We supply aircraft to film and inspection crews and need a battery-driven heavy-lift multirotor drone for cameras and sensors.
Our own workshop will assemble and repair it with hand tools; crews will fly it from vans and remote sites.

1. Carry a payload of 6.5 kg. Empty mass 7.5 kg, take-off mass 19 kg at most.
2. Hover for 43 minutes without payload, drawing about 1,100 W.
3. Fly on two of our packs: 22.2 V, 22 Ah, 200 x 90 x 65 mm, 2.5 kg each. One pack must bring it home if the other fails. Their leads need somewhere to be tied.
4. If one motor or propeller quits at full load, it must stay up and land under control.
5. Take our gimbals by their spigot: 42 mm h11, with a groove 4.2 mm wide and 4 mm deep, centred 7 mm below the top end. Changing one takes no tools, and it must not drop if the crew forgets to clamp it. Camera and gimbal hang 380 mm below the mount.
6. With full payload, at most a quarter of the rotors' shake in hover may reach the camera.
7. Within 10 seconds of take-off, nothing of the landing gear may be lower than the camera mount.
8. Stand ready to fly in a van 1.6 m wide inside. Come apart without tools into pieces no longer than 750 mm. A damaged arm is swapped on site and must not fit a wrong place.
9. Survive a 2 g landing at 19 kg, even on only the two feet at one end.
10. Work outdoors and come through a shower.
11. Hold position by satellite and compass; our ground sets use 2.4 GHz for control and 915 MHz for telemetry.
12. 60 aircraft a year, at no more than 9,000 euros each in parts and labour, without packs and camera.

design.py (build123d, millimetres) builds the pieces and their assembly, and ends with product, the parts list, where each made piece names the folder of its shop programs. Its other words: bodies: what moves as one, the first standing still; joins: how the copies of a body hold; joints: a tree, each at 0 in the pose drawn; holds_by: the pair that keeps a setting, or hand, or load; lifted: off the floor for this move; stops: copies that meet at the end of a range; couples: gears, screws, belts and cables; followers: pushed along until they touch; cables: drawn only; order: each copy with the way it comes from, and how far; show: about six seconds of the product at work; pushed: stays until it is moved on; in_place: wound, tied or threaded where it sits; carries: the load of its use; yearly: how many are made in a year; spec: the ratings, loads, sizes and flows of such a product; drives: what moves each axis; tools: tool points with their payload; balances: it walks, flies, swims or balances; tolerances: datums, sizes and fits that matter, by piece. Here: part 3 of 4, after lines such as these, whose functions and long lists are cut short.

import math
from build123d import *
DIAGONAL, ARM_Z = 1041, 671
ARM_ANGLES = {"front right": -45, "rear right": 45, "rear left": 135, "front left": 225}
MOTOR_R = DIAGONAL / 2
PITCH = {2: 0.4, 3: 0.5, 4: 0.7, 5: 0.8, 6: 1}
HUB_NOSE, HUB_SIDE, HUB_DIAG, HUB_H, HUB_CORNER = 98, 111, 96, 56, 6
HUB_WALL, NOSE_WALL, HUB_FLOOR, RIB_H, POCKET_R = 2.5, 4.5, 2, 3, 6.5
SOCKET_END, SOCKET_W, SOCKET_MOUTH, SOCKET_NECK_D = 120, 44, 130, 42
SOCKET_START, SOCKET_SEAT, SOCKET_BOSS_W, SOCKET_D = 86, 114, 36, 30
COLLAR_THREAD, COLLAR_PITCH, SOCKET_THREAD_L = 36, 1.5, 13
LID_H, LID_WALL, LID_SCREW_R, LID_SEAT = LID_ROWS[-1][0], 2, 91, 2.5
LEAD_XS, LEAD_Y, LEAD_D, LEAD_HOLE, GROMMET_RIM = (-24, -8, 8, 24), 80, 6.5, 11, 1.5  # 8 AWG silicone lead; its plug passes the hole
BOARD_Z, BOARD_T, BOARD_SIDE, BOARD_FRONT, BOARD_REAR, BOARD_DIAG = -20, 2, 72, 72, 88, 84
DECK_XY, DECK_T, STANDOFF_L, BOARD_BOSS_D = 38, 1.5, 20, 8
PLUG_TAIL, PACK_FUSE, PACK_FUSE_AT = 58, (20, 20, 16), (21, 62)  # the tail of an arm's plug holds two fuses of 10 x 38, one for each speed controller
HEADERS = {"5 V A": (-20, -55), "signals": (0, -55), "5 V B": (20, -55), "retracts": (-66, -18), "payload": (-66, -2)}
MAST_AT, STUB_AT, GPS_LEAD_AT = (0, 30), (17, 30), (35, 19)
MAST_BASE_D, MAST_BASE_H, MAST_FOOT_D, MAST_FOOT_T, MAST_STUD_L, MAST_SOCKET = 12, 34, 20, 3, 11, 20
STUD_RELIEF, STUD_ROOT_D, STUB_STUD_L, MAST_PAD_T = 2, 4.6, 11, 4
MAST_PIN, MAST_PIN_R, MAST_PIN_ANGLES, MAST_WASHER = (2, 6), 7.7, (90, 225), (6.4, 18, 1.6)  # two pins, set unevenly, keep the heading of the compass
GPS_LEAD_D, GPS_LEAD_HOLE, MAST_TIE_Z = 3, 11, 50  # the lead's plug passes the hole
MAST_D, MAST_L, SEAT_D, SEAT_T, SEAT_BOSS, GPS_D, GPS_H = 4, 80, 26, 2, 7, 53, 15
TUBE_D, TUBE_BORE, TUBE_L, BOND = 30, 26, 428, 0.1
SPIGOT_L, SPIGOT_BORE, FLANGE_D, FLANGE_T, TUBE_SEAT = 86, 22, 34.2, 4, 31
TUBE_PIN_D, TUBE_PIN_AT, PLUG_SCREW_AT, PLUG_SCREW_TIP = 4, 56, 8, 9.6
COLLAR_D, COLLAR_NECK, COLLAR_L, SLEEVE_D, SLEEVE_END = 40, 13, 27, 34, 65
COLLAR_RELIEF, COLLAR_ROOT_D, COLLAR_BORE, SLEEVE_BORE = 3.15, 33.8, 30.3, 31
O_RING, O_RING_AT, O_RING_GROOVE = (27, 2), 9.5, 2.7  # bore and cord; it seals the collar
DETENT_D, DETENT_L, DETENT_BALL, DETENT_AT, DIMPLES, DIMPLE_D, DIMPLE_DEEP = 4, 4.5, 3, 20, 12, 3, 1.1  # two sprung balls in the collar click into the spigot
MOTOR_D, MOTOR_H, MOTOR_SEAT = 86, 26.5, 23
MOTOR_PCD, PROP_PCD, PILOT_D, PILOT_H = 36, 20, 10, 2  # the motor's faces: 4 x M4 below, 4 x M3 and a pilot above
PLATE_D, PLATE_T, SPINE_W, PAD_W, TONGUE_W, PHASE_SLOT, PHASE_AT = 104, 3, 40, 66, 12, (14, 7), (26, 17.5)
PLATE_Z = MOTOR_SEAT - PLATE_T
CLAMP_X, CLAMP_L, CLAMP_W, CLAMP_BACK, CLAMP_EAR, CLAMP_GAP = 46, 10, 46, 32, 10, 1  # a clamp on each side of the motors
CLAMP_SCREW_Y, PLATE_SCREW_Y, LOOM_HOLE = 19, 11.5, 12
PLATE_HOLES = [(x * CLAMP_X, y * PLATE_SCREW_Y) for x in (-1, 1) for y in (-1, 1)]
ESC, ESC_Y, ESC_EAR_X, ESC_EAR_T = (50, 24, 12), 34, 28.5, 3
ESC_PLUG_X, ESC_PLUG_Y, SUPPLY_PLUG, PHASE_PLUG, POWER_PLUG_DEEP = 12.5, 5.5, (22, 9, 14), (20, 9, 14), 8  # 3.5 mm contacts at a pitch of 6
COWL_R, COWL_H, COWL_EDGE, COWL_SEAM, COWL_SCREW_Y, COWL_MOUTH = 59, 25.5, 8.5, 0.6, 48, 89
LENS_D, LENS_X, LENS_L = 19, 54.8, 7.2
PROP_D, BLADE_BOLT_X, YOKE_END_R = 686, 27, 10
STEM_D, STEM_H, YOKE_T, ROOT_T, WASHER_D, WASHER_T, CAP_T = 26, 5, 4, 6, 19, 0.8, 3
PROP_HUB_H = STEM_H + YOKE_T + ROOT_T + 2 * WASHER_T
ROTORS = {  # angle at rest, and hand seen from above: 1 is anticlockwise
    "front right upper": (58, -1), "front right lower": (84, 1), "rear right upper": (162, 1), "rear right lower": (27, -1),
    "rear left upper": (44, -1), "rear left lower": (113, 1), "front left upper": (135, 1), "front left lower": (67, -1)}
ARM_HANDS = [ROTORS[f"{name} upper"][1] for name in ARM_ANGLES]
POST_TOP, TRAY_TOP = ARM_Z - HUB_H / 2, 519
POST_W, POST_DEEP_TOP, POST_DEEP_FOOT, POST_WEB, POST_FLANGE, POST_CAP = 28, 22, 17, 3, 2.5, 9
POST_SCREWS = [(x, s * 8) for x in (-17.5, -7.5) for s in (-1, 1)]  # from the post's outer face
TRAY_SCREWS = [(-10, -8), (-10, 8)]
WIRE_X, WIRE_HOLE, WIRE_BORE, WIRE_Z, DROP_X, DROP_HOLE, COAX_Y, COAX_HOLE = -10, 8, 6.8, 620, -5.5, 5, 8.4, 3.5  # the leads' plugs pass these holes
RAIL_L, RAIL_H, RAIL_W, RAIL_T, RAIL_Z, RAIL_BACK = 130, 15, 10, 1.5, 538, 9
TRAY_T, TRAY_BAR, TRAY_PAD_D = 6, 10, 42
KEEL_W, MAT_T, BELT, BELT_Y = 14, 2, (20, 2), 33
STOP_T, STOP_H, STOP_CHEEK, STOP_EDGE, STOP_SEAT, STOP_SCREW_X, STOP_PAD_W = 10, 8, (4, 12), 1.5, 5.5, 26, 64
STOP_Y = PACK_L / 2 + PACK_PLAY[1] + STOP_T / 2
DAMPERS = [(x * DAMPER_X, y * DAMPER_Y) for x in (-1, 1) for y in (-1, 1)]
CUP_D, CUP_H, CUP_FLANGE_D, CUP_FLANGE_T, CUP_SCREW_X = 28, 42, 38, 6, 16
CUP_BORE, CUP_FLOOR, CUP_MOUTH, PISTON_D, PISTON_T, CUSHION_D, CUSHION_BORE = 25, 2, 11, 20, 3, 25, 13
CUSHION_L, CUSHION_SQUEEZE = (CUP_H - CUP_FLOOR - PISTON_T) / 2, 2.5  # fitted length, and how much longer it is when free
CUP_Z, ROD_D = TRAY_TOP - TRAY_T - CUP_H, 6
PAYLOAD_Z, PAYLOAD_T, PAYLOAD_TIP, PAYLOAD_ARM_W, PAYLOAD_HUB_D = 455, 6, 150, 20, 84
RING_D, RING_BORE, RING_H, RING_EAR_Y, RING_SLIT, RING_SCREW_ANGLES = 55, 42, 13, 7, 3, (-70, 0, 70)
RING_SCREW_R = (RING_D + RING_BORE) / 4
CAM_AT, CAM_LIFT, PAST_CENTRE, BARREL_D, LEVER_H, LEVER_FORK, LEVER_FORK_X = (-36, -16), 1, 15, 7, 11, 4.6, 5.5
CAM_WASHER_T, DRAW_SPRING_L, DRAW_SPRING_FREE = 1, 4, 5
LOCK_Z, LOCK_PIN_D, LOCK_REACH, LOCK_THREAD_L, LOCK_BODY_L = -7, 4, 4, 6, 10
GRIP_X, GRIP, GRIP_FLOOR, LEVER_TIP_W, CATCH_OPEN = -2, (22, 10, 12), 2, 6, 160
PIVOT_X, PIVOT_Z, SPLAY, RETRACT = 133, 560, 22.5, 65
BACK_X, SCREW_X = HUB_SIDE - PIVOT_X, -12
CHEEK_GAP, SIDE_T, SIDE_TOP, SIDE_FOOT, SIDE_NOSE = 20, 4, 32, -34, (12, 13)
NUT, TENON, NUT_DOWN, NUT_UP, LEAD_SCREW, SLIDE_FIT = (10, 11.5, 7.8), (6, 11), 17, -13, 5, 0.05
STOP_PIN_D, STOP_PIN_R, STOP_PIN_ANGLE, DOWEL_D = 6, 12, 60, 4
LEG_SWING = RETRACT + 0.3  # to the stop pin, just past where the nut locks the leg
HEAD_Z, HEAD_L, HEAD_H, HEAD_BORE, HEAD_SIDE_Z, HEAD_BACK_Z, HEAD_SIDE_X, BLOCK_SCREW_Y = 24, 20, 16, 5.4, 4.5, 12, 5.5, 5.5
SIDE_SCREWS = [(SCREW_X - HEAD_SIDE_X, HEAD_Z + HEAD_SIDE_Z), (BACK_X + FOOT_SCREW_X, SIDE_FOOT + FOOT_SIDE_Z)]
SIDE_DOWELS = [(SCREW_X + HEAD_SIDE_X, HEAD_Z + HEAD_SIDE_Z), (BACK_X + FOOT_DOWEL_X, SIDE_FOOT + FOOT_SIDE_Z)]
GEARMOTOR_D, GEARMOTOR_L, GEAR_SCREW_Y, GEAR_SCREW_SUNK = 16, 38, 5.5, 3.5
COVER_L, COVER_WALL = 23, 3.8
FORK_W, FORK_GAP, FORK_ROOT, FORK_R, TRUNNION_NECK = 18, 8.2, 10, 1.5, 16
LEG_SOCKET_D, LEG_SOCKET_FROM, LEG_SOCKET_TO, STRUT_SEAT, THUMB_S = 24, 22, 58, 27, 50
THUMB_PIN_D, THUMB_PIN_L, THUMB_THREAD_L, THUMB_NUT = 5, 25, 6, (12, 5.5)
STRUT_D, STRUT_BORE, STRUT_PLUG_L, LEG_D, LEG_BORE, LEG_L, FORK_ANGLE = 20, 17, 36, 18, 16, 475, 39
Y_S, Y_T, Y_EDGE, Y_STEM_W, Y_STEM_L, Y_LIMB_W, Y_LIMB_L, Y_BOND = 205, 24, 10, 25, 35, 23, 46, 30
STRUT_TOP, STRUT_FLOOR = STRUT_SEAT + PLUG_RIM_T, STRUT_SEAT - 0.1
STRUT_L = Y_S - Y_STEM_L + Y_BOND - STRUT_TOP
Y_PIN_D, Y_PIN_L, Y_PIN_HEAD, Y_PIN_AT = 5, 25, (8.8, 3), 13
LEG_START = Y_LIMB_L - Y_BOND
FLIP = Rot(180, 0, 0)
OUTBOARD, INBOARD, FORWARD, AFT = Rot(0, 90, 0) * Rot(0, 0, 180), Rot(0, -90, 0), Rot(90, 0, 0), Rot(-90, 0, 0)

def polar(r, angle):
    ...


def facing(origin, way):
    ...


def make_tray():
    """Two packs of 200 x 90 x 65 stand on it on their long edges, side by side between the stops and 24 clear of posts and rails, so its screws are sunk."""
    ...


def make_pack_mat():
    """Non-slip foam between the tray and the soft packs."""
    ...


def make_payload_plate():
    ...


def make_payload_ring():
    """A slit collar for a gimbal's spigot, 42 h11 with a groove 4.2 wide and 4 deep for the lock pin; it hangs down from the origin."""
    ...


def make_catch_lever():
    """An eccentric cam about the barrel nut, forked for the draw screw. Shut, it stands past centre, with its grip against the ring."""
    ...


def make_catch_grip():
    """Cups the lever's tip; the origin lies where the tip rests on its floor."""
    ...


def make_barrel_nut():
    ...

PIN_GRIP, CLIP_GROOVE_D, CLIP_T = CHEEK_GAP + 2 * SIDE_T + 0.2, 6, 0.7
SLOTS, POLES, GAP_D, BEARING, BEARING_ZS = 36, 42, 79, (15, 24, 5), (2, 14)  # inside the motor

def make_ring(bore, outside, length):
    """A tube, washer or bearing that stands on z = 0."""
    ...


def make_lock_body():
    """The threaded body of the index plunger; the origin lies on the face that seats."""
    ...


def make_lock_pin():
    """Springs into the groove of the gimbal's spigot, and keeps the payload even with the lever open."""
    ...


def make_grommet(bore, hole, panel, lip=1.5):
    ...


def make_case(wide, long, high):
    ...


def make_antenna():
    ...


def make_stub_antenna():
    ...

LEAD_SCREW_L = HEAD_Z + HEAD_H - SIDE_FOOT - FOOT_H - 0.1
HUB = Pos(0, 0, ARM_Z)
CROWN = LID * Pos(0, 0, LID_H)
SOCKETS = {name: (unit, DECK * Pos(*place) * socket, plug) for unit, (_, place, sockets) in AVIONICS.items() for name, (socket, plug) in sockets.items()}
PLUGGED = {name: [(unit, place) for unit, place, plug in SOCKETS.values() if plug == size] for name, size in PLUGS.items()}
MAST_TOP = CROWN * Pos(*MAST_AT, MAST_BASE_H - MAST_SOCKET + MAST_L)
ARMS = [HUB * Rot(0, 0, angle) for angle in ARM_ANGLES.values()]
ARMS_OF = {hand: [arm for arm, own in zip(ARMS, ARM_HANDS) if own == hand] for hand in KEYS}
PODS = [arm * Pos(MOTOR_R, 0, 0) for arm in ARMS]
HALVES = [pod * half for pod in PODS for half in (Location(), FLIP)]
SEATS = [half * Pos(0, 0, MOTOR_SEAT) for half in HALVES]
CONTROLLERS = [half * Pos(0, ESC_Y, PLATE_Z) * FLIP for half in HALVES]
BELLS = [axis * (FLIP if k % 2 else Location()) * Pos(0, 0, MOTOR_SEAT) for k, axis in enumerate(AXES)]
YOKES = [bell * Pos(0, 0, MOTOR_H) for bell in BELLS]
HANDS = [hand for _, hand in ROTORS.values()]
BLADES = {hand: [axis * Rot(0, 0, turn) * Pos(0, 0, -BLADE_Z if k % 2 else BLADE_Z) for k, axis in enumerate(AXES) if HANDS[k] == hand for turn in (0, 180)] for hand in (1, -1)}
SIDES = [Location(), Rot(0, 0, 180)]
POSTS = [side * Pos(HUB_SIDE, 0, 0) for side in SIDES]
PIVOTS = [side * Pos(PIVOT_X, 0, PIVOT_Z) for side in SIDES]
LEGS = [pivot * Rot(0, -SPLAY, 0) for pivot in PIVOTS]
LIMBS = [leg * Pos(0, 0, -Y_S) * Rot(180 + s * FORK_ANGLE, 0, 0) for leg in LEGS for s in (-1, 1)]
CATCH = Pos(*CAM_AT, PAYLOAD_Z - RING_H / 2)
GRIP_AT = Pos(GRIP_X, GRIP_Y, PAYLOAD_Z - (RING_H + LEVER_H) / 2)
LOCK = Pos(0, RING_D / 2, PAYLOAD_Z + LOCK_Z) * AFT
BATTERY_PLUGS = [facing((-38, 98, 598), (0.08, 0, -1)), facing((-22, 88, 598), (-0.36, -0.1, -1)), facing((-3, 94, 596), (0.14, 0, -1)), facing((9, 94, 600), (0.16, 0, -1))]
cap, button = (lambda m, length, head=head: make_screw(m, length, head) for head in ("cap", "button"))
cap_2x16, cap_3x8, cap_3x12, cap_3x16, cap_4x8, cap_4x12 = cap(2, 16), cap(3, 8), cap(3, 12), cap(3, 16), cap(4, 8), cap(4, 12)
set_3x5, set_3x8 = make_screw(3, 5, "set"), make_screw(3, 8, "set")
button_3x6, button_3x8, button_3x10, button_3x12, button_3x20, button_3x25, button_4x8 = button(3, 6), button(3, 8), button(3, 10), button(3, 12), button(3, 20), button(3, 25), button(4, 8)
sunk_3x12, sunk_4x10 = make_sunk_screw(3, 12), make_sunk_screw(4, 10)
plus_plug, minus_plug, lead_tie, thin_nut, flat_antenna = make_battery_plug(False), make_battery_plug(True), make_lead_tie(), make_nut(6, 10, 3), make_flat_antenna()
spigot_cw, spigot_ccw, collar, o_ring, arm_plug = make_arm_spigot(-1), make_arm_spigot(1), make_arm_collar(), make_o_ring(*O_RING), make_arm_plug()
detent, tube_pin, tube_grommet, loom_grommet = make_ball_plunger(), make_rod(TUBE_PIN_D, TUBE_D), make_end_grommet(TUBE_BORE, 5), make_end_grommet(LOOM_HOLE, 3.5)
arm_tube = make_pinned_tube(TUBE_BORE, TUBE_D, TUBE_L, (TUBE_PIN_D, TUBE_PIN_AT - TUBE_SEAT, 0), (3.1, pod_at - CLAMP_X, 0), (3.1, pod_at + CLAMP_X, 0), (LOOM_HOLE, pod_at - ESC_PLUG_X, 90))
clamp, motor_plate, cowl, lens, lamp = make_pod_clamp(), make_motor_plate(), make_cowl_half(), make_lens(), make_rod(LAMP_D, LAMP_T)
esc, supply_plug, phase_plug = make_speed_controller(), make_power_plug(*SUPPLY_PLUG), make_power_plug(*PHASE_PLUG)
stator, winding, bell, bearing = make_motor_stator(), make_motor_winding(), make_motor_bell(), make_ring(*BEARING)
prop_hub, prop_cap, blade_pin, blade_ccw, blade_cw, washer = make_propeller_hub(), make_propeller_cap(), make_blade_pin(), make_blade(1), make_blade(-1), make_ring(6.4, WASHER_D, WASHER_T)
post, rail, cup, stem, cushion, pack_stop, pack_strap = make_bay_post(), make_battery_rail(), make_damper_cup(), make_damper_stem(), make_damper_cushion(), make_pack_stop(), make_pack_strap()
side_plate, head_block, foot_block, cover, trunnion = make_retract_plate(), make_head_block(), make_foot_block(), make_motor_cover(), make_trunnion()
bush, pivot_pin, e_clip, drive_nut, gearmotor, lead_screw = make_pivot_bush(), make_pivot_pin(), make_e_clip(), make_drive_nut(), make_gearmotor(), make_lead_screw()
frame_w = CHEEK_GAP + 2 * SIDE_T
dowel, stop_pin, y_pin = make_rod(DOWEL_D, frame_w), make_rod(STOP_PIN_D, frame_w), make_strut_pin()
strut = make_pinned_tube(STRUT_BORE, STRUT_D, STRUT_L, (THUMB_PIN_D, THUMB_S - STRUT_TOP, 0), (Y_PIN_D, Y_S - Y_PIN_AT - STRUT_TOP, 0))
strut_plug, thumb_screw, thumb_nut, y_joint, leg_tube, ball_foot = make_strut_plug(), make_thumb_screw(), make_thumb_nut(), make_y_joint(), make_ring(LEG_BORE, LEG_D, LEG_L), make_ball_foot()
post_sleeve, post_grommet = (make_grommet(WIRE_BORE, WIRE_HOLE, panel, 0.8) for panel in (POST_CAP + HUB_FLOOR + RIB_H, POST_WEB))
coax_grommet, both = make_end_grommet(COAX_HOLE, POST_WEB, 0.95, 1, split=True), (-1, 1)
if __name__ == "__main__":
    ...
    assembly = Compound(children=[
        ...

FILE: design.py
        MAST_TOP * make_antenna(),  # GPS antenna-1
        CROWN * Pos(*STUB_AT) * make_stub_antenna(),  # Telemetry antenna-1
        CROWN * Pos(*GPS_LEAD_AT, -LID_WALL) * make_grommet(GPS_LEAD_D, GPS_LEAD_HOLE, LID_WALL),  # Lid grommet-1

        *[arm * Pos(SOCKET_SEAT, 0, 0) * OUTBOARD * spigot_cw for arm in ARMS_OF[-1]],  # Arm spigot CW
        *[arm * Pos(SOCKET_SEAT, 0, 0) * OUTBOARD * spigot_ccw for arm in ARMS_OF[1]],  # Arm spigot CCW
        *[arm * Pos(SOCKET_SEAT + FLANGE_T, 0, 0) * OUTBOARD * collar for arm in ARMS],  # Arm collar
        *[arm * facing((SOCKET_SEAT + FLANGE_T + DETENT_AT, s * (SOCKET_D / 2 - DIMPLE_DEEP + 0.25), 0), (0, s, 0)) * detent for arm in ARMS for s in both],  # Collar detent
        *[arm * Pos(SOCKET_SEAT + O_RING_AT, 0, 0) * OUTBOARD * o_ring for arm in ARMS],  # Collar O-ring
        *[arm * Pos(SOCKET_START, 0, 0) * OUTBOARD * arm_plug for arm in ARMS],  # Arm plug
        *[arm * Pos(SOCKET_START + PLUG_SCREW_AT, -PLUG_SCREW_TIP - 5, 0) * FORWARD * set_3x5 for arm in ARMS],  # Plug screw, thread lock
        *[arm * Pos(SOCKET_SEAT + TUBE_SEAT, 0, 0) * OUTBOARD * arm_tube for arm in ARMS],  # Arm tube
        *[arm * Pos(SOCKET_SEAT + TUBE_PIN_AT, 0, -TUBE_D / 2) * tube_pin for arm in ARMS],  # Tube pin
        *[arm * Pos(SOCKET_SEAT + TUBE_SEAT + TUBE_L, 0, 0) * OUTBOARD * tube_grommet for arm in ARMS],  # Tube grommet
        *[half * Pos(-ESC_PLUG_X, TUBE_D / 2, 0) * AFT * loom_grommet for half in HALVES],  # Loom grommet
        *[half * Pos(s * CLAMP_X, 0, 0) * clamp for half in HALVES for s in both],  # Pod clamp
        *[half * Pos(s * CLAMP_X, CLAMP_SCREW_Y, CLAMP_EAR) * cap_3x16 for half in HALVES for s in both],  # Clamp screw, thread lock
        *[half * Pos(s * CLAMP_X, 0, PLATE_Z) * set_3x8 for half in HALVES for s in both],  # Tube lock screw, thread lock
        *[half * Pos(0, 0, PLATE_Z) * motor_plate for half in HALVES],  # Motor plate
        *[seat * Pos(x, y, 0) * button_3x8 for seat in SEATS for x, y in PLATE_HOLES],  # Plate screw, thread lock
        *[place * esc for place in CONTROLLERS],  # Speed controller
        *[place * Pos(-ESC_PLUG_X, -ESC_PLUG_Y, ESC[2]) * supply_plug for place in CONTROLLERS],  # Supply plug
        *[place * Pos(ESC_PLUG_X, -ESC_PLUG_Y, ESC[2]) * phase_plug for place in CONTROLLERS],  # Phase plug
        *[half * Pos(s * ESC_EAR_X, ESC_Y, PLATE_Z - ESC_EAR_T) * FLIP * button_3x6 for half in HALVES for s in both],  # Controller screw, thread lock
        *[seat * stator for seat in SEATS],  # Motor stator
        *[seat * winding for seat in SEATS],  # Motor winding
        *[seat * Pos(0, 0, z) * bearing for seat in SEATS for z in BEARING_ZS],  # Motor bearing
        *[place * bell for place in BELLS],  # Motor bell
        *[half * Pos(*polar(MOTOR_PCD / 2, 45 + 90 * k), PLATE_Z) * FLIP * cap_4x8 for half in HALVES for k in range(4)],  # Motor screw, thread lock
        *[half * cowl for half in HALVES],  # Cowl half
        *[half * Pos(0, s * COWL_SCREW_Y, COWL_H) * button_3x6 for half in HALVES for s in both],  # Cowl screw, nylon patch
        *[pod * Pos(LENS_X, 0, 0) * OUTBOARD * lens for pod in PODS],  # Lens
        *[pod * Pos(LENS_X, 0, 0) * OUTBOARD * lamp for pod in PODS],  # Navigation lamp
        *[yoke * prop_hub for yoke in YOKES],  # Propeller hub
        *[yoke * Pos(s * BLADE_BOLT_X, 0, STEM_H) * blade_pin for yoke in YOKES for s in both],  # Blade pin
        *[yoke * Pos(0, 0, PROP_HUB_H) * prop_cap for yoke in YOKES],  # Propeller cap
        *[place * blade_ccw for place in BLADES[1]],  # Propeller blade CCW
        *[place * blade_cw for place in BLADES[-1]],  # Propeller blade CW
        *[yoke * Pos(s * BLADE_BOLT_X, 0, z) * washer for yoke in YOKES for z in (STEM_H + YOKE_T, PROP_HUB_H - WASHER_T) for s in both],  # Blade washer
        *[yoke * Pos(s * BLADE_BOLT_X, 0, PROP_HUB_H + CAP_T) * button_4x8 for yoke in YOKES for s in both],  # Blade bolt, thread lock
        *[yoke * Pos(*polar(PROP_PCD / 2, 45 + 90 * k), PROP_HUB_H + CAP_T) * button_3x25 for yoke in YOKES for k in range(4)],  # Propeller screw, thread lock

        *[place * Pos(0, 0, POST_TOP) * post for place in POSTS],  # Bay post
        *[place * Pos(x, y, POST_TOP + HUB_FLOOR + RIB_H) * cap_4x12 for place in POSTS for x, y in POST_SCREWS],  # Post screw, thread lock
        *[place * Pos(WIRE_X, 0, POST_TOP - POST_CAP) * post_sleeve for place in POSTS],  # Post sleeve grommet
        *[place * Pos(0, 0, WIRE_Z) * INBOARD * post_grommet for place in POSTS],  # Post grommet
        *[place * Pos(-POST_WEB, COAX_Y, WIRE_Z) * INBOARD * coax_grommet for place in POSTS],  # Coax grommet
        *[place * Pos(-RAIL_BACK, 0, RAIL_Z) * FORWARD * Rot(0, 0, 90) * rail for place in POSTS],  # Battery rail
        *[place * Pos(-RAIL_BACK - RAIL_T, s * BLOCK_SCREW_Y, RAIL_Z) * INBOARD * button_3x20 for place in POSTS for s in both],  # Rail screw, thread lock
        Pos(0, 0, TRAY_TOP - TRAY_T) * make_tray(),  # Tray-1
        Pos(0, 0, TRAY_TOP) * make_pack_mat(),  # Pack mat-1
        *[side * Pos(0, STOP_Y, TRAY_TOP) * pack_stop for side in SIDES],  # Pack stop
        *[Pos(k * STOP_SCREW_X, s * STOP_Y, TRAY_TOP + STOP_SEAT) * button_3x10 for s in both for k in both],  # Stop screw, nylon patch
        *[Pos(0, s * BELT_Y, TRAY_TOP + (MAT_T - TRAY_T) / 2) * pack_strap for s in both],  # Pack strap
        *[place * Pos(x, y, TRAY_TOP - TRAY_T) * FLIP * cap_4x12 for place in POSTS for x, y in TRAY_SCREWS],  # Tray screw, thread lock
        POSTS[1] * Pos(DROP_X, 0, TRAY_TOP - TRAY_T) * FLIP * make_case(12, 8, 8),  # Payload socket-1
        *[Pos(x, y, CUP_Z) * cup for x, y in DAMPERS],  # Damper cup
        *[Pos(x, y, PAYLOAD_Z + PAYLOAD_T) * stem for x, y in DAMPERS],  # Damper stem
        *[Pos(x, y, CUP_Z + CUP_FLOOR - CUSHION_SQUEEZE / 5 + k * (CUSHION_L + PISTON_T)) * cushion for k in (0, 1) for x, y in DAMPERS],  # Damper cushion
        *[Pos(x + s * CUP_SCREW_X, y, TRAY_TOP) * sunk_3x12 for x, y in DAMPERS for s in both],  # Cup screw, thread lock
        Pos(0, 0, PAYLOAD_Z) * make_payload_plate(),  # Payload plate-1
        *[Pos(x, y, PAYLOAD_Z) * FLIP * button_3x12 for x, y in DAMPERS],  # Stem screw, thread lock
        Pos(0, 0, PAYLOAD_Z) * make_payload_ring(),  # Payload ring-1

        LOCK * make_lock_body(),  # Lock body-1
        LOCK * make_lock_pin(),  # Lock pin-1
        *[Pos(*polar(RING_SCREW_R, a), PAYLOAD_Z + PAYLOAD_T) * cap_3x12 for a in RING_SCREW_ANGLES],  # Ring screw, thread lock
        CATCH * make_catch_lever(),  # Catch lever-1
        CATCH * make_barrel_nut(),  # Barrel nut-1
        CATCH * Pos(0, -RING_EAR_Y - CAM_AT[1], 0) * FORWARD * make_ring(4.3, 12, CAM_WASHER_T),  # Cam washer-1
        CATCH * Pos(0, RING_EAR_Y - CAM_AT[1], 0) * AFT * make_ring(4.2, 12, DRAW_SPRING_L),  # Draw spring-1
        CATCH * Pos(0, RING_EAR_Y + DRAW_SPRING_L - CAM_AT[1], 0) * AFT * cap(4, 30),  # Draw screw, nylon patch-1
        GRIP_AT * make_catch_grip(),  # Catch grip-1
        GRIP_AT * Pos(0, 0, -GRIP_FLOOR) * FLIP * cap_3x8,  # Grip screw, nylon patch-1

        *[pivot * Pos(0, s * (CHEEK_GAP + SIDE_T) / 2, 0) * FORWARD * side_plate for pivot in PIVOTS for s in both],  # Retract plate
        *[pivot * Pos(x, s * (CHEEK_GAP / 2 + SIDE_T), z) * Rot(-90 * s, 0, 0) * button_3x10 for pivot in PIVOTS for s in both for x, z in SIDE_SCREWS],  # Retract screw, thread lock
        *[pivot * Pos(x, frame_w / 2, z) * FORWARD * dowel for pivot in PIVOTS for x, z in SIDE_DOWELS],  # Frame dowel
        *[pivot * FORWARD * Pos(*polar(STOP_PIN_R, STOP_PIN_ANGLE), -frame_w / 2) * stop_pin for pivot in PIVOTS],  # Stop pin
        *[pivot * Pos(SCREW_X, 0, HEAD_Z) * head_block for pivot in PIVOTS],  # Head block
        *[pivot * Pos(BACK_X - POST_WEB, s * BLOCK_SCREW_Y, HEAD_Z + HEAD_BACK_Z) * INBOARD * cap_3x8 for pivot in PIVOTS for s in both],  # Head block screw, thread lock
        *[pivot * Pos(BACK_X, 0, SIDE_FOOT) * foot_block for pivot in PIVOTS],  # Foot block
        *[pivot * Pos(SCREW_X, 0, HEAD_Z + HEAD_H) * gearmotor for pivot in PIVOTS],  # Retract motor
        *[pivot * Pos(SCREW_X, 0, HEAD_Z + HEAD_H) * lead_screw for pivot in PIVOTS],  # Lead screw
        *[pivot * Pos(SCREW_X, s * GEAR_SCREW_Y, HEAD_Z + GEAR_SCREW_SUNK) * FLIP * cap_2x16 for pivot in PIVOTS for s in both],  # Gear motor screw, thread lock
        *[pivot * Pos(SCREW_X, 0, NUT_DOWN) * FORWARD * drive_nut for pivot in PIVOTS],  # Drive nut
        *[pivot * Pos(BACK_X, 0, SIDE_TOP + 0.3) * cover for pivot in PIVOTS],  # Motor cover
        *[pivot * Pos(BACK_X + COVER_L, s * BLOCK_SCREW_Y, HEAD_Z + HEAD_BACK_Z) * OUTBOARD * button_3x8 for pivot in PIVOTS for s in both],  # Cover screw, nylon patch
        *[pivot * Pos(BACK_X + COVER_L, 0, WIRE_Z - PIVOT_Z) * OUTBOARD * flat_antenna for pivot in PIVOTS],  # Receiver antenna
        *[pivot * Pos(0, -CHEEK_GAP / 2 - SIDE_T, 0) * FORWARD * pivot_pin for pivot in PIVOTS],  # Pivot pin
        *[pivot * Pos(0, PIN_GRIP - CHEEK_GAP / 2 - SIDE_T, 0) * AFT * Rot(0, 0, 180) * e_clip for pivot in PIVOTS],  # Pivot clip
        *[leg * trunnion for leg in LEGS],  # Trunnion
        *[leg * Pos(0, s * FORK_W / 2, 0) * Rot(-90 * s, 0, 0) * bush for leg in LEGS for s in both],  # Pivot bush
        *[leg * Pos(LEG_SOCKET_D / 2, 0, -THUMB_S) * OUTBOARD * thumb_screw for leg in LEGS],  # Leg thumb screw
        *[leg * Pos(-LEG_SOCKET_D / 2, 0, -THUMB_S) * INBOARD * thumb_nut for leg in LEGS],  # Leg thumb nut
        *[leg * Pos(0, 0, -STRUT_TOP) * FLIP * strut for leg in LEGS],  # Strut
        *[leg * Pos(0, 0, -STRUT_SEAT) * strut_plug for leg in LEGS],  # Strut plug
        *[leg * Pos(0, 0, -Y_S) * Plane.YZ.location * y_joint for leg in LEGS],  # Y joint
        *[leg * Pos(Y_T / 2, 0, Y_PIN_AT - Y_S) * OUTBOARD * y_pin for leg in LEGS],  # Strut pin
        *[limb * Pos(0, 0, LEG_START) * leg_tube for limb in LIMBS],  # Leg tube
        *[limb * Pos(0, 0, LEG_START + LEG_L) * FLIP * ball_foot for limb in LIMBS],  # Ball foot
    ])


# ---------------------------------------------------------------- product

X, Y, Z = (1, 0, 0), (0, 1, 0), (0, 0, 1)
BACK, FRONT, BELOW = (-1, 0, 0), (0, -1, 0), (0, 0, -1)
BLACK, CARBON, NYLON, BARE = "#1b1c1e anodised aluminium", "#17191d plastic", "#202022 plastic", "#d8d8c4 anodised aluminium"


def at(place, *point):
    return [round(v, 3) for v in (place * Pos(*point)).position]


def way(place, direction):
    return [round(v, 5) for v in (place * Pos(*direction)).position - place.position]


def some(name, group=0, each=1):
    """The copies of a piece that belong to one arm, rotor or side."""
    return [f"{name}-{group * each + k + 1}" for k in range(each)]


def one(name, group=0):
    return f"{name}-{group + 1}"


def handed(name, arm):
    return one(f"{name} {'CCW' if ARM_HANDS[arm] > 0 else 'CW'}", ARM_HANDS[:arm].count(ARM_HANDS[arm]))


def put(copies, direction=None, travel=30, place=Location()):
    copies = [copies] if isinstance(copies, str) else copies
    return {"put": copies, "from": way(place, direction), "travel": travel} if direction else {"put": copies}


def group(name, *steps):
    return {"group": name, "steps": list(steps)}


def made(name, material, finish=BLACK, **more):
    return {name: {"folder": name.lower().replace(" ", "_"), "material": material, "finish": finish, **more}}


def bought(name, unit, **more):
    return {name: {"bought": unit, **more}}


def thread(male, d, start, end, pitch=None):
    return {"male": male, "d": d, "pitch": pitch or PITCH[d], "from": list(start), "to": list(end)}


def cable(d, finish, place, *corners):
    """A lead along straight runs, bent at each corner to a radius of 3.2 diameters."""
    points, through = [Vector(*c) for c in corners], []
    runs = [(b - a).normalized() for a, b in zip(points, points[1:])]
    marks = [(points[0], runs[0])]
    for corner, before, after in zip(points[1:], runs, runs[1:]):
        reach = 3.2 * d * math.tan(math.radians(before.get_angle(after)) / 2)
        marks += [(corner - before * reach, before), (corner + after * reach, after)]
    for point, heading in marks + [(points[-1], runs[-1])]:
        if not through or math.dist(through[-1][1], at(place, *point)) > 0.3:
            through.append(["frame", at(place, *point), way(place, heading)])
    return {"d": d, "finish": finish, "through": through}


def blades_of(k):
    return some("Propeller blade CCW" if HANDS[k] > 0 else "Propeller blade CW", HANDS[:k].count(HANDS[k]), 2)


def motor_of(k):
    return [one("Motor stator", k), one("Motor winding", k), *some("Motor bearing", k, 2), one("Motor bell", k)]


def retract_steps(k):
    pivot, leg = PIVOTS[k], LEGS[k]
    plates, screws, dowels = some("Retract plate", k, 2), some("Retract screw, thread lock", k, 4), some("Frame dowel", k, 2)
    return group(
        f"retract {k + 1}", put(one("Head block", k)), put(dowels[0], FRONT, 30, pivot),
        put([one("Retract motor", k), one("Lead screw", k)], Z, 70), put(some("Gear motor screw, thread lock", k, 2), BELOW, 20), put(one("Drive nut", k), BELOW, 50),
        group(f"trunnion {k + 1}", put(one("Trunnion", k)), put(one("Pivot bush", 2 * k), FRONT, 10, leg), put(one("Pivot bush", 2 * k + 1), Y, 10, leg)),
        put(f"@trunnion {k + 1}", X, 30, pivot), put(one("Foot block", k), BELOW, 12), put(dowels[1], FRONT, 30, pivot),
        put(plates[0], FRONT, 15, pivot), put(screws[:2], FRONT, 15, pivot), put(plates[1], Y, 15, pivot), put(screws[2:], Y, 15, pivot),
        put(one("Pivot pin", k), FRONT, 40, pivot), put(one("Pivot clip", k), X, 14, pivot), put(one("Stop pin", k), FRONT, 35, pivot),
        put(one("Bay post", k), BACK, 30, pivot), put([one("Post grommet", k), one("Coax grommet", k)], BACK, 30, pivot),
        put(some("Head block screw, thread lock", k, 2), BACK, 35, pivot), put(one("Battery rail", k), BACK, 20, pivot), put(some("Rail screw, thread lock", k, 2), BACK, 35, pivot),
        put(one("Motor cover", k), X, 30, pivot), put(some("Cover screw, nylon patch", k, 2), X, 15, pivot), put(one("Receiver antenna", k), X, 10, pivot))


def drive_steps(k):
    half = HALVES[k]
    return group(f"drive {k + 1}", put(one("Motor plate", k)), put(motor_of(k), Z, 20, half), put(some("Motor screw, thread lock", k, 4), BELOW, 15, half),
                 put(one("Speed controller", k), BELOW, 15, half), put(some("Controller screw, thread lock", k, 2), BELOW, 20, half), put(one("Phase plug", k), BELOW, 10, half))


def arm_steps(k):
    arm, upper, lower = ARMS[k], 2 * k, 2 * k + 1
    each_half = lambda name, each: [put(some(name, upper, each), Z, 20), put(some(name, lower, each), BELOW, 20)]
    drives = [step for n in (upper, lower) for step in (
        put(one("Loom grommet", n), Y, 8, HALVES[n]), drive_steps(n), put(f"@drive {n + 1}", Z, 40, HALVES[n]),
        put(some("Plate screw, thread lock", n, 4), Z, 35, HALVES[n]), put(one("Supply plug", n), BELOW, 10, HALVES[n]))]
    return group(
        f"arm {k + 1}", put(one("Arm tube", k)), put(handed("Arm spigot", k), BACK, 65, arm), put(one("Tube pin", k), Z, 35), put(one("Collar O-ring", k), X, 460, arm), put(one("Arm collar", k), X, 460, arm),
        put(one("Collar detent", upper), FRONT, 10, arm), put(one("Collar detent", lower), Y, 10, arm),
        put(one("Arm plug", k), BACK, 70, arm), put(one("Plug screw, thread lock", k), FRONT, 10, arm), put(one("Tube grommet", k), X, 10, arm),
        *each_half("Pod clamp", 2), *each_half("Tube lock screw, thread lock", 2), *each_half("Clamp screw, thread lock", 2), *drives,
        put(one("Cowl half", lower), BELOW, 60), group(f"lamp {k + 1}", put(one("Lens", k)), put(one("Navigation lamp", k), BACK, 10, arm)), put(f"@lamp {k + 1}", Z, 70),
        put(one("Cowl half", upper), Z, 60), *each_half("Cowl screw, nylon patch", 2))


def propeller_steps(k):
    yoke, washers = YOKES[k], some("Blade washer", k, 4)
    return [group(f"propeller {k + 1}", put(one("Propeller hub", k)), put(some("Blade pin", k, 2), BELOW, 20, yoke), put(washers[:2], Z, 15, yoke), put(blades_of(k), Z, 30, yoke), put(washers[2:], Z, 15, yoke),
                  put(one("Propeller cap", k), Z, 15, yoke), put(some("Blade bolt, thread lock", k, 2), Z, 25, yoke)),
            put(f"@propeller {k + 1}", Z, 40, yoke), put(some("Propeller screw, thread lock", k, 4), Z, 30, yoke)]


def leg_steps(k):
    leg = LEGS[k]
    limbs = [step for n in (2 * k, 2 * k + 1) for step in (put(one("Leg tube", n), Z, 40, LIMBS[n]), put(one("Ball foot", n), Z, 40, LIMBS[n]))]
    return [group(f"leg {k + 1}", put(one("Y joint", k)), put(one("Strut", k), Z, 40, leg), put(one("Strut plug", k), Z, 45, leg), *limbs, put(one("Strut pin", k), X, 30, leg)),
            put(f"@leg {k + 1}", BELOW, 45, leg), put(one("Leg thumb screw", k), X, 35, leg), put(one("Leg thumb nut", k), BACK, 10, leg)]


def arm_cables(k):
    """From the arm's plug, past the tube's pin and out through its side, to a speed controller; from there to its motor."""
    half, plug, lane, face = HALVES[k], SOCKET_START + PLUG_TAIL - MOTOR_R, 4, ESC_Y + ESC_PLUG_Y - SUPPLY_PLUG[1] / 2
    supply = [cable(d, colour, half, (plug, lane, z), (-ESC_PLUG_X, lane, z), (-ESC_PLUG_X, face, z)) for d, colour, z in ((3.2, "red rubber", 2.7), (3.2, "black rubber", -0.6), (2, "white rubber", -3.3))]
    phases = [cable(2.4, "black rubber", half, (ESC_PLUG_X + x, face, 0), (PHASE_AT[0] + x, PHASE_AT[1], 0), (PHASE_AT[0] + x, PHASE_AT[1], MOTOR_SEAT + 2)) for x in (-3.3, 0, 3.3)]
    return supply + phases + ([] if k % 2 else [cable(2, "grey rubber", half, (plug, lane, 6.5), (0, lane, 6.5), (30, 0, 0), (LENS_X, 0, 0))])


def hub_cables():
    """The two leads from the lid lie in loops under it, so that it lifts 100 mm with both plugged in."""
    board, post, crown, dark, grey = BOARD_Z + BOARD_T, HUB_SIDE + WIRE_X, HUB_H / 2 + LID_H, "black rubber", "grey rubber"
    motor, wire_z, coax, stub = PIVOT_X + SCREW_X - 7.7, WIRE_Z - ARM_Z, post - 2.6, crown - STUB_STUD_L + 1.5
    over, looped, arched, tied = HUB_H / 2 + 1.7, HUB_H / 2 + 5.6, HUB_H / 2 + 9, (MAST_AT[0], MAST_AT[1] - (MAST_D + GPS_LEAD_D) / 2)
    out = lambda name, far=0: at(HUB.inverse() * SOCKETS[name][1], 0, 0, SOCKETS[name][2][-1] + far)
    above = lambda name, z, far=0: (*out(name, far)[:2], z)
    to_antenna = lambda s: [(s * coax, 18, -14), (s * coax, 0, -14), (s * coax, 0, wire_z + 11), (s * coax, s * COAX_Y, wire_z), (s * (HUB_SIDE + COVER_L), s * COAX_Y, wire_z)]
    leads = [cable(3, grey, HUB, (*HEADERS[name], board), out(name, 12), out(name)) for name in ("5 V A", "signals", "5 V B")]
    leads += [cable(2.5, grey, HUB, out(f"{unit} data"), above(f"{unit} data", over + 1), above(f"{unit} port", over + 1, 22), out(f"{unit} port", 22), out(f"{unit} port")) for unit in ("radio", "receiver")]
    return leads + [
        cable(2.5, grey, HUB, out("retract data"), above("retract data", arched), above("retract port", arched), out("retract port")),
        cable(2.5, dark, HUB, (10, 10 - HUB_NOSE, 0), (10, -76, 0), (8, -60, arched), above("service port", arched), out("service port")),
        cable(2.5, "red rubber", HUB, (*HEADERS["retracts"], board), out("retract feed", 13), out("retract feed")),
        cable(3, dark, HUB, out("left motor"), (-post, -1.8, out("left motor")[2]), (-post, -1.8, wire_z), (-motor, -1.8, wire_z)),
        cable(3, dark, HUB, out("right motor"), above("right motor", over), (78, 0, over), (post, 0, 14), (post, 0, wire_z), (motor, 0, wire_z)),
        cable(3, "red rubber", HUB, (*HEADERS["payload"], board), (*HEADERS["payload"], -3), (-post, 1.8, -3), (-post, 1.8, -55), (-HUB_SIDE - DROP_X, 0, -90), (-HUB_SIDE - DROP_X, 0, TRAY_TOP - TRAY_T - ARM_Z)),
        cable(1.8, dark, HUB, out("radio antenna"), above("radio antenna", stub), (-24, -16, stub), (-24, 6, stub), (STUB_AT[0], 6, stub), (STUB_AT[0], STUB_AT[1] - 3, stub)),
        cable(1.4, dark, HUB, out("left antenna"), (-coax, 18, out("left antenna")[2]), *to_antenna(-1)),
        cable(1.4, dark, HUB, out("right antenna"), above("right antenna", over), (78, 12, over), (coax, 18, 14), *to_antenna(1)),
        cable(GPS_LEAD_D, dark, HUB, (-18, MAST_AT[1], crown + 94), (-22, MAST_AT[1], crown + 71), (*tied, crown + MAST_TIE_Z + 9), (*tied, crown + MAST_TIE_Z - 5), (10, 20, crown + 31), (*GPS_LEAD_AT, crown + 12),
              (*GPS_LEAD_AT, looped), (GPS_LEAD_AT[0], -10, looped), (56, -10, looped), (56, 36, looped), (26, 70, looped), out("navigation port", 38), out("navigation port")),
        *[cable(LEAD_D, colour, Location(), (x, LEAD_Y, ARM_Z + BOARD_Z), (x, LEAD_Y, POST_TOP - 10), at(plug, 0, 0, -12), at(plug, 0, 0, 0))
          for x, plug, colour in zip(LEAD_XS, BATTERY_PLUGS, ("red rubber", dark, dark, "red rubber"))]]


ALU, DURAL = "aluminium 6061-T6", "aluminium 7075-T6"
MOTOR = "brushless outrunner motor 86 x 26.5, 170 rpm/V, 22.2 V 630 W, sensorless"
GEARMOTOR = "gear motor 16 mm, 22.2 V 8 W, 300 rpm 0.15 N m, with encoder, suppression capacitors, and M5 screw shaft in a 400 N thrust bearing"
LOCK_UNIT = "sprung index plunger M6, pin 4 x 4, with black knob"
SCREWS = {
    "ISO7380 M3x6": ["Panel screw, nylon patch", "Deck screw, thread lock", "Controller screw, thread lock", "Cowl screw, nylon patch"],
    "ISO7380 M3x8": ["Board screw, nylon patch", "Plate screw, thread lock", "Cover screw, nylon patch"], "ISO7380 M3x10": ["Lid screw, nylon patch", "Retract screw, thread lock", "Stop screw, nylon patch"],
    "ISO7380 M3x12": ["Stem screw, thread lock"], "ISO7380 M3x20": ["Rail screw, thread lock"], "ISO7380 M3x25": ["Propeller screw, thread lock"], "ISO7380 M4x8": ["Blade bolt, thread lock"],
    "ISO4762 M2x16": ["Gear motor screw, thread lock"], "ISO4762 M3x8": ["Grip screw, nylon patch", "Head block screw, thread lock"],
    "ISO4762 M3x12": ["Key block screw, thread lock", "Ring screw, thread lock"], "ISO4762 M3x16": ["Clamp screw, thread lock"],
    "ISO4762 M4x8": ["Motor screw, thread lock"], "ISO4762 M4x12": ["Post screw, thread lock", "Tray screw, thread lock"], "ISO4762 M4x30": ["Draw screw, nylon patch"],
    "ISO10642 M3x12": ["Cup screw, thread lock"], "ISO10642 M4x10": ["Brace screw, thread lock"], "ISO4026 M3x5": ["Plug screw, thread lock"], "ISO4026 M3x8": ["Tube lock screw, thread lock"]}
DOWELS = {"Mast pin": MAST_PIN, "Tube pin": (TUBE_PIN_D, TUBE_D), "Frame dowel": (DOWEL_D, CHEEK_GAP + 2 * SIDE_T), "Stop pin": (STOP_PIN_D, CHEEK_GAP + 2 * SIDE_T)}
LEG_NAMES, ROTOR_NAMES, STROKE = ("right", "left"), [f"{name} rotor" for name in ROTORS], NUT_DOWN - NUT_UP

product = {
    "name": "Titan X8 coaxial octocopter heavy-lift drone",
    "yearly": 60,
    "pieces": {
        **made("Hub body", ALU, threads=[thread(False, COLLAR_THREAD, (*polar(SOCKET_MOUTH, a), 0), (*polar(SOCKET_MOUTH - SOCKET_THREAD_L, a), 0), COLLAR_PITCH) for a in ARM_ANGLES.values()]),
        **made("Hub brace", ALU), **made("Lid", "PA12", NYLON), **made("End panel", "aluminium 5052-H32"), **made("Key block CW", ALU), **made("Key block CCW", ALU), **made("Backplane", "FR4", "green plastic"),
        **made("Avionics deck", "aluminium 5052-H32"), **made("Damping pad", "foam", "grey plastic"), **made("Mast base", ALU, threads=[thread(True, 6, (0, 0, -STUD_RELIEF), (0, 0, -MAST_STUD_L))]), **made("Antenna seat", ALU),
        **made("Arm spigot CW", DURAL), **made("Arm spigot CCW", DURAL), **made("Arm collar", ALU, threads=[thread(True, COLLAR_THREAD, (0, 0, 1), (0, 0, COLLAR_NECK - COLLAR_RELIEF), COLLAR_PITCH)]),
        **made("Pod clamp", ALU), **made("Motor plate", ALU), **made("Cowl half", "PA12", NYLON), **made("Lens", "acrylic", "#e8eef2 plastic"),
        **made("Propeller hub", DURAL), **made("Propeller cap", DURAL), **made("Blade pin", "stainless steel 303", "stainless steel"),
        # The cushions' foam is silicone sponge
        **made("Bay post", ALU), **made("Battery rail", "aluminium 6063-T6"), **made("Tray", ALU), **made("Damper cup", ALU), **made("Damper stem", DURAL), **made("Damper cushion", "foam", "grey rubber"),
        **made("Pack mat", "foam", "black rubber"), **made("Pack stop", "PA12", NYLON),
        **made("Payload plate", ALU), **made("Payload ring", DURAL), **made("Catch lever", DURAL), **made("Catch grip", "PA12", "#b5301c plastic"), **made("Barrel nut", "stainless steel 303", "stainless steel"),
        **made("Retract plate", DURAL, BARE), **made("Head block", ALU), **made("Foot block", ALU), **made("Motor cover", "PA12", NYLON), **made("Trunnion", DURAL, BARE),
        **made("Pivot bush", "phosphor bronze", "bronze"), **made("Pivot pin", "stainless steel 420", "stainless steel"), **made("Drive nut", "phosphor bronze", "bronze"),
        **made("Strut plug", ALU, "aluminium"), **made("Y joint", ALU), **made("Ball foot", "rubber EPDM", "black rubber"),
        **bought("Motor stator", MOTOR, finish="#2a2c2e paint", material="steel", grams=105, threads=[thread(False, 4, (*polar(MOTOR_PCD / 2, 45 + 90 * k), 0), (*polar(MOTOR_PCD / 2, 45 + 90 * k), 7)) for k in range(4)]),
        **bought("Motor winding", MOTOR, finish="copper", material="copper", grams=43),
        **bought("Motor bearing", MOTOR, finish="steel", material="steel", grams=7),
        **bought("Motor bell", MOTOR, finish=BLACK, material="aluminium", grams=78, threads=[thread(False, 3, (*polar(PROP_PCD / 2, 45 + 90 * k), MOTOR_H), (*polar(PROP_PCD / 2, 45 + 90 * k), MOTOR_H - 6)) for k in range(4)]),
        **bought("Speed controller", "potted brushless speed controller (ESC) 40 A, 60 A peak, 22.2 V", finish="#24303c plastic", material="aluminium", grams=30),
        **bought("Supply plug", "keyed right-angle plug with latch, two 3.5 mm contacts for 30 A, 60 A peak, and 2 signal contacts", finish="black plastic", material="PA6", grams=5),
        **bought("Phase plug", "keyed right-angle plug with latch, three 3.5 mm contacts for 30 A, 60 A peak", finish="black plastic", material="PA6", grams=5),
        **bought("Retract plug", "keyed 6-pole plug 1 A", finish="white plastic", material="PA6", grams=0.2),
        **bought("Retract feed plug", "keyed 2-pole plug 3 A", finish="white plastic", material="PA6", grams=0.2),
        **bought("Signal plug", "keyed 6-pole signal plug 1 A", finish="white plastic", material="PA6", grams=0.3),
        **bought("Throttle plug", "keyed 10-pole signal plug 1 A", finish="white plastic", material="PA6", grams=0.4),
        **bought("Antenna plug", "push-on micro coaxial plug 50 ohm", finish="brass", material="brass", grams=0.2),
        **bought("Propeller blade CCW", "carbon fibre propeller blade 27 x 8.8, anticlockwise", finish=CARBON, material="carbon fibre", grams=32),
        **bought("Propeller blade CW", "carbon fibre propeller blade 27 x 8.8, clockwise", finish=CARBON, material="carbon fibre", grams=32),
        **bought("Navigation lamp", "LED lamp module with driver, 22.2 V 0.3 W", finish="white plastic", material="aluminium", grams=1.5),
        **bought("Arm tube", f"carbon fibre tube {TUBE_D} x {TUBE_BORE} x {TUBE_L}, roll-wrapped, 100 GPa lengthwise", finish=CARBON, material="carbon fibre", grams=114),
        **bought("Strut", f"carbon fibre tube {STRUT_D} x {STRUT_BORE} x {STRUT_L}", finish=CARBON, material="carbon fibre", grams=23),
        **bought("Leg tube", f"carbon fibre tube {LEG_D} x {LEG_BORE} x {LEG_L}", finish=CARBON, material="carbon fibre", grams=39),
        **bought("Mast", f"carbon fibre rod {MAST_D} x {MAST_L}", finish=CARBON, material="carbon fibre", grams=1.5),
        **bought("Arm plug", "keyed blind-mate plug, 2 x 70 A and 4 signal contacts, with two fast 40 A fuses 10 x 38, breaking 10 kA at 32 V DC, in its tail", finish="black plastic", material="PA6-GF30", grams=36),
        **bought("Pack fuse", "battery fuse 250 A, breaking 5 kA at 32 V DC, with solder terminals", finish="black plastic", material="PA6-GF30", grams=25),
        **bought("Arm receptacle", "keyed blind-mate board socket, 2 x 70 A and 4 signal contacts, floating 0.5 mm each way", finish="black plastic", material="PA6-GF30", grams=18),
        **bought("Battery plug plus", "7 mm anti-spark bullet plug 150 A, female, red", finish="#a8222c plastic", material="PA6", grams=7),
        **bought("Battery plug minus", "7 mm bullet plug 150 A, shrouded male, black", finish="black plastic", material="PA6", grams=7),
        **bought("Payload socket", "keyed 2-pole payload power socket 22.2 V 15 A", finish="black plastic", material="PA6", grams=2),
        **bought("Flight controller", "flight controller 5 V 2 W, with redundant IMU and barometer", finish="black plastic", material="ABS", grams=38),
        **bought("Telemetry radio", "telemetry radio 915 MHz, 5 V 1 W", finish="grey plastic", material="ABS", grams=14),
        **bought("Receiver", "diversity control receiver 2.4 GHz, 5 V 0.3 W", finish="grey plastic", material="ABS", grams=8),
        **bought("Retract controller", "two-channel retract motor driver 22.2 V, with encoder inputs, current limit 2 x 0.36 A and stall cut-off", finish="blue plastic", material="ABS", grams=7),
        **bought("Service port", "USB service port with arming button, 5 V", finish="#050505 plastic", material="ABS", grams=7),
        **bought("GPS antenna", "GNSS receiver with compass, 5 V 0.3 W", finish=NYLON, material="ASA", grams=28),
        **bought("Telemetry antenna", "stub antenna 915 MHz with M6 bulkhead", finish=NYLON, material="ASA", grams=3, threads=[thread(True, 6, (0, 0, 0), (0, 0, -STUB_STUD_L))]),
        **bought("Receiver antenna", "self-adhesive flat antenna 2.4 GHz", finish="black plastic", material="PET", grams=0.5),
        **bought("Retract motor", GEARMOTOR, finish="steel", material="steel", grams=34, threads=[thread(False, 2, (0, s * GEAR_SCREW_Y, 0), (0, s * GEAR_SCREW_Y, 4.5)) for s in (-1, 1)]),
        **bought("Lead screw", GEARMOTOR, finish="stainless steel", material="stainless steel", grams=8, threads=[thread(True, LEAD_SCREW, (0, 0, 0), (0, 0, -LEAD_SCREW_L))]),
        **bought("Leg thumb screw", f"shoulder thumb screw {THUMB_PIN_D} x {THUMB_PIN_L}, M4, with black knurled head and nylon patch", finish="blackened steel", material="stainless steel", grams=6,
                 threads=[thread(True, 4, (0, 0, -THUMB_PIN_L), (0, 0, -THUMB_PIN_L - THUMB_THREAD_L))]),
        **bought("Leg thumb nut", "recessed knurled nut M4, 12 across", finish=BARE, material="aluminium", grams=1.4, threads=[thread(False, 4, (0, 0, 1.5), (0, 0, THUMB_NUT[1]))]),
        **bought("Collar detent", f"press-in ball plunger {DETENT_D} x {DETENT_L}, 12 N", finish="stainless steel", material="stainless steel", grams=0.3),
        **bought("Lock body", LOCK_UNIT, finish="blackened steel", material="steel", grams=4, threads=[thread(True, 6, (0, 0, 0), (0, 0, -LOCK_THREAD_L))]),
        **bought("Lock pin", LOCK_UNIT, finish="blackened steel", material="steel", grams=3),
        **bought("Draw spring", f"stack of five disc springs 12 x 4.2 x 0.6, {DRAW_SPRING_FREE} long when free, 400 N as fitted", finish="blackened steel", material="spring steel", grams=2.3),
        **bought("Pack strap", f"hook-and-loop battery strap {BELT[0]} x 650 with buckle", finish="black fabric", material="fabric", grams=10),
        **bought("Standoff", f"hex standoff M3 x {STANDOFF_L}, male and female", finish="aluminium", material="aluminium", grams=1.4, threads=[thread(True, 3, (0, 0, 0), (0, 0, -8)), thread(False, 3, (0, 0, STANDOFF_L), (0, 0, STANDOFF_L - 7))]),
        **bought("Lead grommet", f"split rubber grommet {LEAD_D} x {LEAD_HOLE}", finish="black rubber", material="rubber EPDM", grams=0.5),
        **bought("Post sleeve grommet", "split rubber sleeve grommet 6.8 x 8 x 14", finish="black rubber", material="rubber EPDM", grams=0.4),
        **bought("Post grommet", "split rubber grommet 6.8 x 8", finish="black rubber", material="rubber EPDM", grams=0.2),
        **bought("Lid grommet", f"split rubber grommet {GPS_LEAD_D} x {GPS_LEAD_HOLE}", finish="black rubber", material="rubber EPDM", grams=0.7),
        **bought("Tube grommet", "rubber end grommet 24 x 26", finish="black rubber", material="rubber EPDM", grams=0.9),
        **bought("Loom grommet", "rubber end grommet 10 x 12", finish="black rubber", material="rubber EPDM", grams=0.3),
        **bought("Coax grommet", f"split rubber end grommet 1.6 x {COAX_HOLE}", finish="black rubber", material="rubber EPDM", grams=0.05),
        **bought("Lead tie", "cable tie 2.5 mm, black", finish="black plastic", material="PA6", grams=0.1),
        **bought("Mast tie", "cable tie 2.5 mm x 100, black", finish="black plastic", material="PA6", grams=0.1),
        **bought("Mast washer", "wide washer ISO 7093 6.4 x 18 x 1.6, stainless", finish="stainless steel", material="stainless steel", grams=2.8),
        **bought("Strut pin", f"round-head grooved pin ISO 8746 {Y_PIN_D} x {Y_PIN_L}, stainless", finish="stainless steel", material="stainless steel", grams=4.8),
        **bought("Blade washer", f"black nylon fender washer 6.4 x {WASHER_D} x {WASHER_T}", finish="black plastic", material="PA6", grams=0.25),
        **bought("Cam washer", "wide washer 4.3 x 12 x 1, stainless", finish="stainless steel", material="stainless steel", grams=0.8),
        **bought("Collar O-ring", f"ORING {O_RING[0]}x{O_RING[1]}", finish="black rubber", material="rubber EPDM"),
        **{name: {"bought": f"ISO2338 {d}x{length}"} for name, (d, length) in DOWELS.items()}, **bought("Lid nut, thread lock", "ISO4035 M6"), **bought("Pivot clip", f"DIN6799 {CLIP_GROOVE_D}"),
        **{name: {"bought": size, "finish": "stainless steel" if name == "Retract screw, thread lock" else "blackened steel"} for size, names in SCREWS.items() for name in names},
    },
    "bodies": {
        "frame": ["Hub body-1"],
        **{name: [one("Motor bell", k), one("Propeller hub", k), one("Propeller cap", k), *some("Blade pin", k, 2), *blades_of(k), *some("Blade washer", k, 4), *some("Blade bolt, thread lock", k, 2), *some("Propeller screw, thread lock", k, 4)]
           for k, name in enumerate(ROTOR_NAMES)},
        **{f"{name} leg": [one("Trunnion", k), *some("Pivot bush", k, 2), one("Leg thumb screw", k), one("Leg thumb nut", k), one("Strut", k), one("Strut plug", k), one("Y joint", k), one("Strut pin", k),
                           *some("Leg tube", k, 2), *some("Ball foot", k, 2)]
           for k, name in enumerate(LEG_NAMES)},
        **{f"{name} nut": [one("Drive nut", k)] for k, name in enumerate(LEG_NAMES)},
        **{f"{name} screw": [one("Lead screw", k)] for k, name in enumerate(LEG_NAMES)},
        "catch": ["Catch lever-1", "Catch grip-1", "Grip screw, nylon patch-1"],
        "lock": ["Lock pin-1"],
    },
    # Glue is epoxy on tubes, mast, plugs and sockets, and adhesive tape under the avionics, antennas and mat
    "joins": [
        ["Service port-1", "End panel-1", "glue"], ["Damping pad-1", "Avionics deck-1", "glue"], ["Flight controller-1", "Damping pad-1", "glue"], ["Payload socket-1", "Tray-1", "glue"],
        *[[name, "Avionics deck-1", "glue"] for name in ("Telemetry radio-1", "Receiver-1", "Retract controller-1")],
        ["Mast-1", "Mast base-1", "glue"], ["Antenna seat-1", "Mast-1", "glue"], ["GPS antenna-1", "Antenna seat-1", "glue"], ["Pack mat-1", "Tray-1", "glue"],
        *[[strap, "Tray-1", "tie"] for strap in some("Pack strap", 0, 2)], ["Mast tie-1", "Mast-1", "tie"], *[[pin, "Mast base-1", "press"] for pin in some("Mast pin", 0, 2)],
        *[[one(plug, k), one(unit), "press"] for plug, sockets in PLUGGED.items() for k, (unit, _) in enumerate(sockets)],
        *[[one(a, k), handed("Arm spigot", k), how] for k in range(4) for a, how in (("Arm tube", "glue"), ("Tube pin", "press"))],
        *[[one(a, k), one(b, k), how] for k in range(4) for a, b, how in (("Tube grommet", "Arm tube", "press"), ("Navigation lamp", "Lens", "glue"), ("Ball foot", "Leg tube", "glue"))],
        *[[one("Arm receptacle", k), "Backplane-1", "solder"] for k in range(4)],
        *[[fuse, "Backplane-1", "solder"] for fuse in some("Pack fuse", 0, 2)],
        *[[one(a, k), one(b, k // 2), "press"] for k in range(8) for a, b in (("Collar detent", "Arm collar"), ("Loom grommet", "Arm tube"))],
        *[[one(plug, k), one("Speed controller", k), "snap"] for k in range(8) for plug in ("Supply plug", "Phase plug")],
        *[[one("Pod clamp", k), one("Arm tube", k // 4), "clamp"] for k in range(16)],
        *[[one("Blade pin", k), one("Propeller hub", k // 2), "press"] for k in range(16)],
        *[[one(a, k), one(b, k // 2), how] for k in range(4) for a, b, how in (("Pivot bush", "Trunnion", "press"), ("Retract plate", "Stop pin", "press"), ("Leg tube", "Y joint", "glue"))],
        *[[dowel, one(block, k), "press"] for k in range(2) for dowel, block in zip(some("Frame dowel", k, 2), ("Head block", "Foot block"))],
        *[[one(a, k), one(b, k), how] for k in range(2) for a, b, how in (
            ("Strut", "Strut plug", "glue"), ("Strut", "Y joint", "glue"), ("Strut pin", "Y joint", "press"), ("Coax grommet", "Bay post", "press"), ("Receiver antenna", "Motor cover", "glue"))],
    ],
    "joints": [
        *[{"name": name, "type": "hinge", "on": "frame", "moves": name, "at": at(BELLS[k], 0, 0, 10), "axis": [0, 0, HANDS[k]]} for k, name in enumerate(ROTOR_NAMES)],
        *[joint for name, pivot in zip(LEG_NAMES, PIVOTS) for joint in (
            {"name": f"{name} leg", "type": "hinge", "on": "frame", "moves": f"{name} leg", "at": at(pivot, 0, 0, 0), "axis": way(pivot, FRONT), "range": [0, LEG_SWING], "lifted": True},
            {"name": f"{name} nut", "type": "slide", "on": "frame", "moves": f"{name} nut", "at": at(pivot, SCREW_X, 0, NUT_DOWN), "axis": list(BELOW), "range": [0, STROKE], "lifted": True},
            {"name": f"{name} screw", "type": "hinge", "on": "frame", "moves": f"{name} screw", "at": at(pivot, SCREW_X, 0, HEAD_Z + HEAD_H), "axis": list(Z)})],
        # The draw screw is set, with the lever shut on a spigot, until its springs are 4 long
        {"name": "payload catch", "type": "hinge", "on": "frame", "moves": "catch", "at": at(CATCH, 0, 0, 0), "axis": list(BELOW), "range": [0, CATCH_OPEN], "holds_by": ["Catch lever-1", "Cam washer-1"]},
        {"name": "payload lock", "type": "slide", "on": "frame", "moves": "lock", "at": at(LOCK, 0, 0, 0), "axis": list(Y), "range": [0, LOCK_REACH + 0.5], "holds_by": ["Lock pin-1", "Lock body-1"]},
    ],
    "followers": [{"joint": f"{name} leg", "between": [one("Trunnion", k), one("Drive nut", k)], "pushed": True} for k, name in enumerate(LEG_NAMES)],
    "couples": [{"follows": f"{name} screw", "drive": f"{name} nut", "ratio": 360 / PITCH[LEAD_SCREW], "between": [one("Lead screw", k), one("Drive nut", k)]} for k, name in enumerate(LEG_NAMES)],
    "stops": [{"joint": f"{name} {joint}", "at": end, "between": pair} for k, name in enumerate(LEG_NAMES) for joint, ends, pair in (
        ("nut", (0, STROKE), [one("Drive nut", k), one("Retract plate", 2 * k)]), ("leg", (0, LEG_SWING), [one("Trunnion", k), one("Stop pin", k)])) for end in ends],

    # A rotor's speed is the motor's unloaded one; at the peak torque, 32 A, it turns at 3100 rpm and the eight lift 37 kg.
    # The retract controller limits each gear motor to 0.36 A, or 0.15 N m: the nut gets 190 N if the screw runs dry (friction 0.24) and 380 N at most when freshly greased (0.1), within the 400 N of the thrust bearing.
    # The leg's weight asks 90 N at most, and the screw locks itself. At power-up the controller finds the lower end at a quarter of the speed and half the current, so the full current always backs the nut off;
    # from there it counts the encoder, stops the nut 0.3 short of each end of the slot, where the leg is already locked, and reports a stall or a short count to the flight controller.
    "drives": [
        *[{"joint": name, "by": [one("Motor stator", k), one("Motor bell", k)], "rated": 1.13, "peak": 1.8, "speed": 22600} for k, name in enumerate(ROTOR_NAMES)],
        *[{"joint": f"{name} nut", "by": [one("Retract motor", k), one("Lead screw", k)], "rated": 190, "peak": 380, "speed": 4} for k, name in enumerate(LEG_NAMES)],
    ],
    "tools": [{"on": "Payload ring-1", "at": [0, 0, PAYLOAD_Z - RING_H / 2], "payload_kg": 6.5}],
    # The rated payload, and the two packs
    "carries": [{"on": ["Payload ring-1"], "newtons": 64}, {"on": ["Tray-1"], "newtons": 49}],
    "balances": True,
    # Each pack's return has a shunt and a MOSFET switch that is normally on, so the rotors brake into the packs. Plus and minus have plugs of opposite gender, so no pack goes in reversed.
    # The flight controller reads each pack's current both ways, by amplifiers that run on either 5 V rail and are zeroed before each arming. It opens a switch only when that pack takes over 10 A for a second while the other gives it, and shuts it again at 5 A of discharge,
    # so the MOSFETs' diodes block but never carry a rotor's current. No current, or no reading, only warns the pilot.
    # The packs are not fitted. Each one's plus lead ends at a 250 A fuse on the backplane, and each speed controller has its own 40 A fuse in the tail of its arm's plug.
    # Rotors: each receptacle feeds, through its arm, two 40 A speed controllers (a 14 AWG pair and a signal lead each); each drives its motor by three phase leads. Their latched plugs bear 30 A, and 60 at peak, for the motor's 20 and 32.
    # 5 V, 2 x 1 A: two regulators for 60 V on the backplane, one lead each to the flight controller, which feeds receiver (two antennas), radio, GNSS receiver and the arming button of the service port.
    # The retract controller (one lead to each gear motor and its encoder), the four lamps and the payload socket take 22.2 V, each through a fuse.
    # Stop: the arming button or the transmitter's switch takes the signals from all eight speed controllers.
    "cables": [*hub_cables(), *[lead for k in range(8) for lead in arm_cables(k)]],
    # Tubes and their fittings are bonded and cured in a jig, then drilled and reamed together, and only then pinned; an arm's pin is dressed flush, so that the collar slides over it.
    # Each supply lead is drawn in through its grommet in the tube's side, bare end first, and soldered to the arm's plug before that goes in. All other leads keep their plugs, which pass the holes, and their split grommets follow.
    # The lid's two leads are plugged in with the lid held beside its place; each collar is screwed home after its arm is in
    "order": [
        put("Hub body-1"),
        group("panel", put("End panel-1"), put("Service port-1", Y, 15)), put("@panel", FRONT, 25), put(some("Panel screw, nylon patch", 0, 4), FRONT, 15),
        put([handed("Key block", k) for k in range(4)], Z, 20), put(some("Key block screw, thread lock", 0, 8), Z, 25),
        *[step for k in range(2) for step in (retract_steps(k), put(f"@retract {k + 1}", BELOW, 20), put(some("Post screw, thread lock", k, 4), Z, 70), put(one("Post sleeve grommet", k), Z, 70))],
        group("backplane", put("Backplane-1"), put(some("Arm receptacle", 0, 4), Z, 15), put(some("Pack fuse", 0, 2), Z, 15), put(some("Lead tie", 0, 4), BELOW, 15)), put("@backplane", Z, 70), put(some("Lead grommet", 0, 4), BELOW, 15),
        put(some("Board screw, nylon patch", 0, 2), Z, 60), put(some("Standoff", 0, 4), Z, 60),
        put(["Battery plug plus-1", "Battery plug plus-2"], Y, 40), put(["Battery plug minus-1", "Battery plug minus-2"], FRONT, 15),
        put("Avionics deck-1", Z, 45), put(some("Deck screw, thread lock", 0, 4), Z, 40), put(["Damping pad-1", "Telemetry radio-1", "Receiver-1", "Retract controller-1"], Z, 40), put("Flight controller-1", Z, 40),
        put("Hub brace-1", Z, 15), put(some("Brace screw, thread lock", 0, 8), Z, 20),
        *[put(one(plug, k), Z, 10, place) for plug, sockets in PLUGGED.items() for k, (_, place) in enumerate(sockets)],
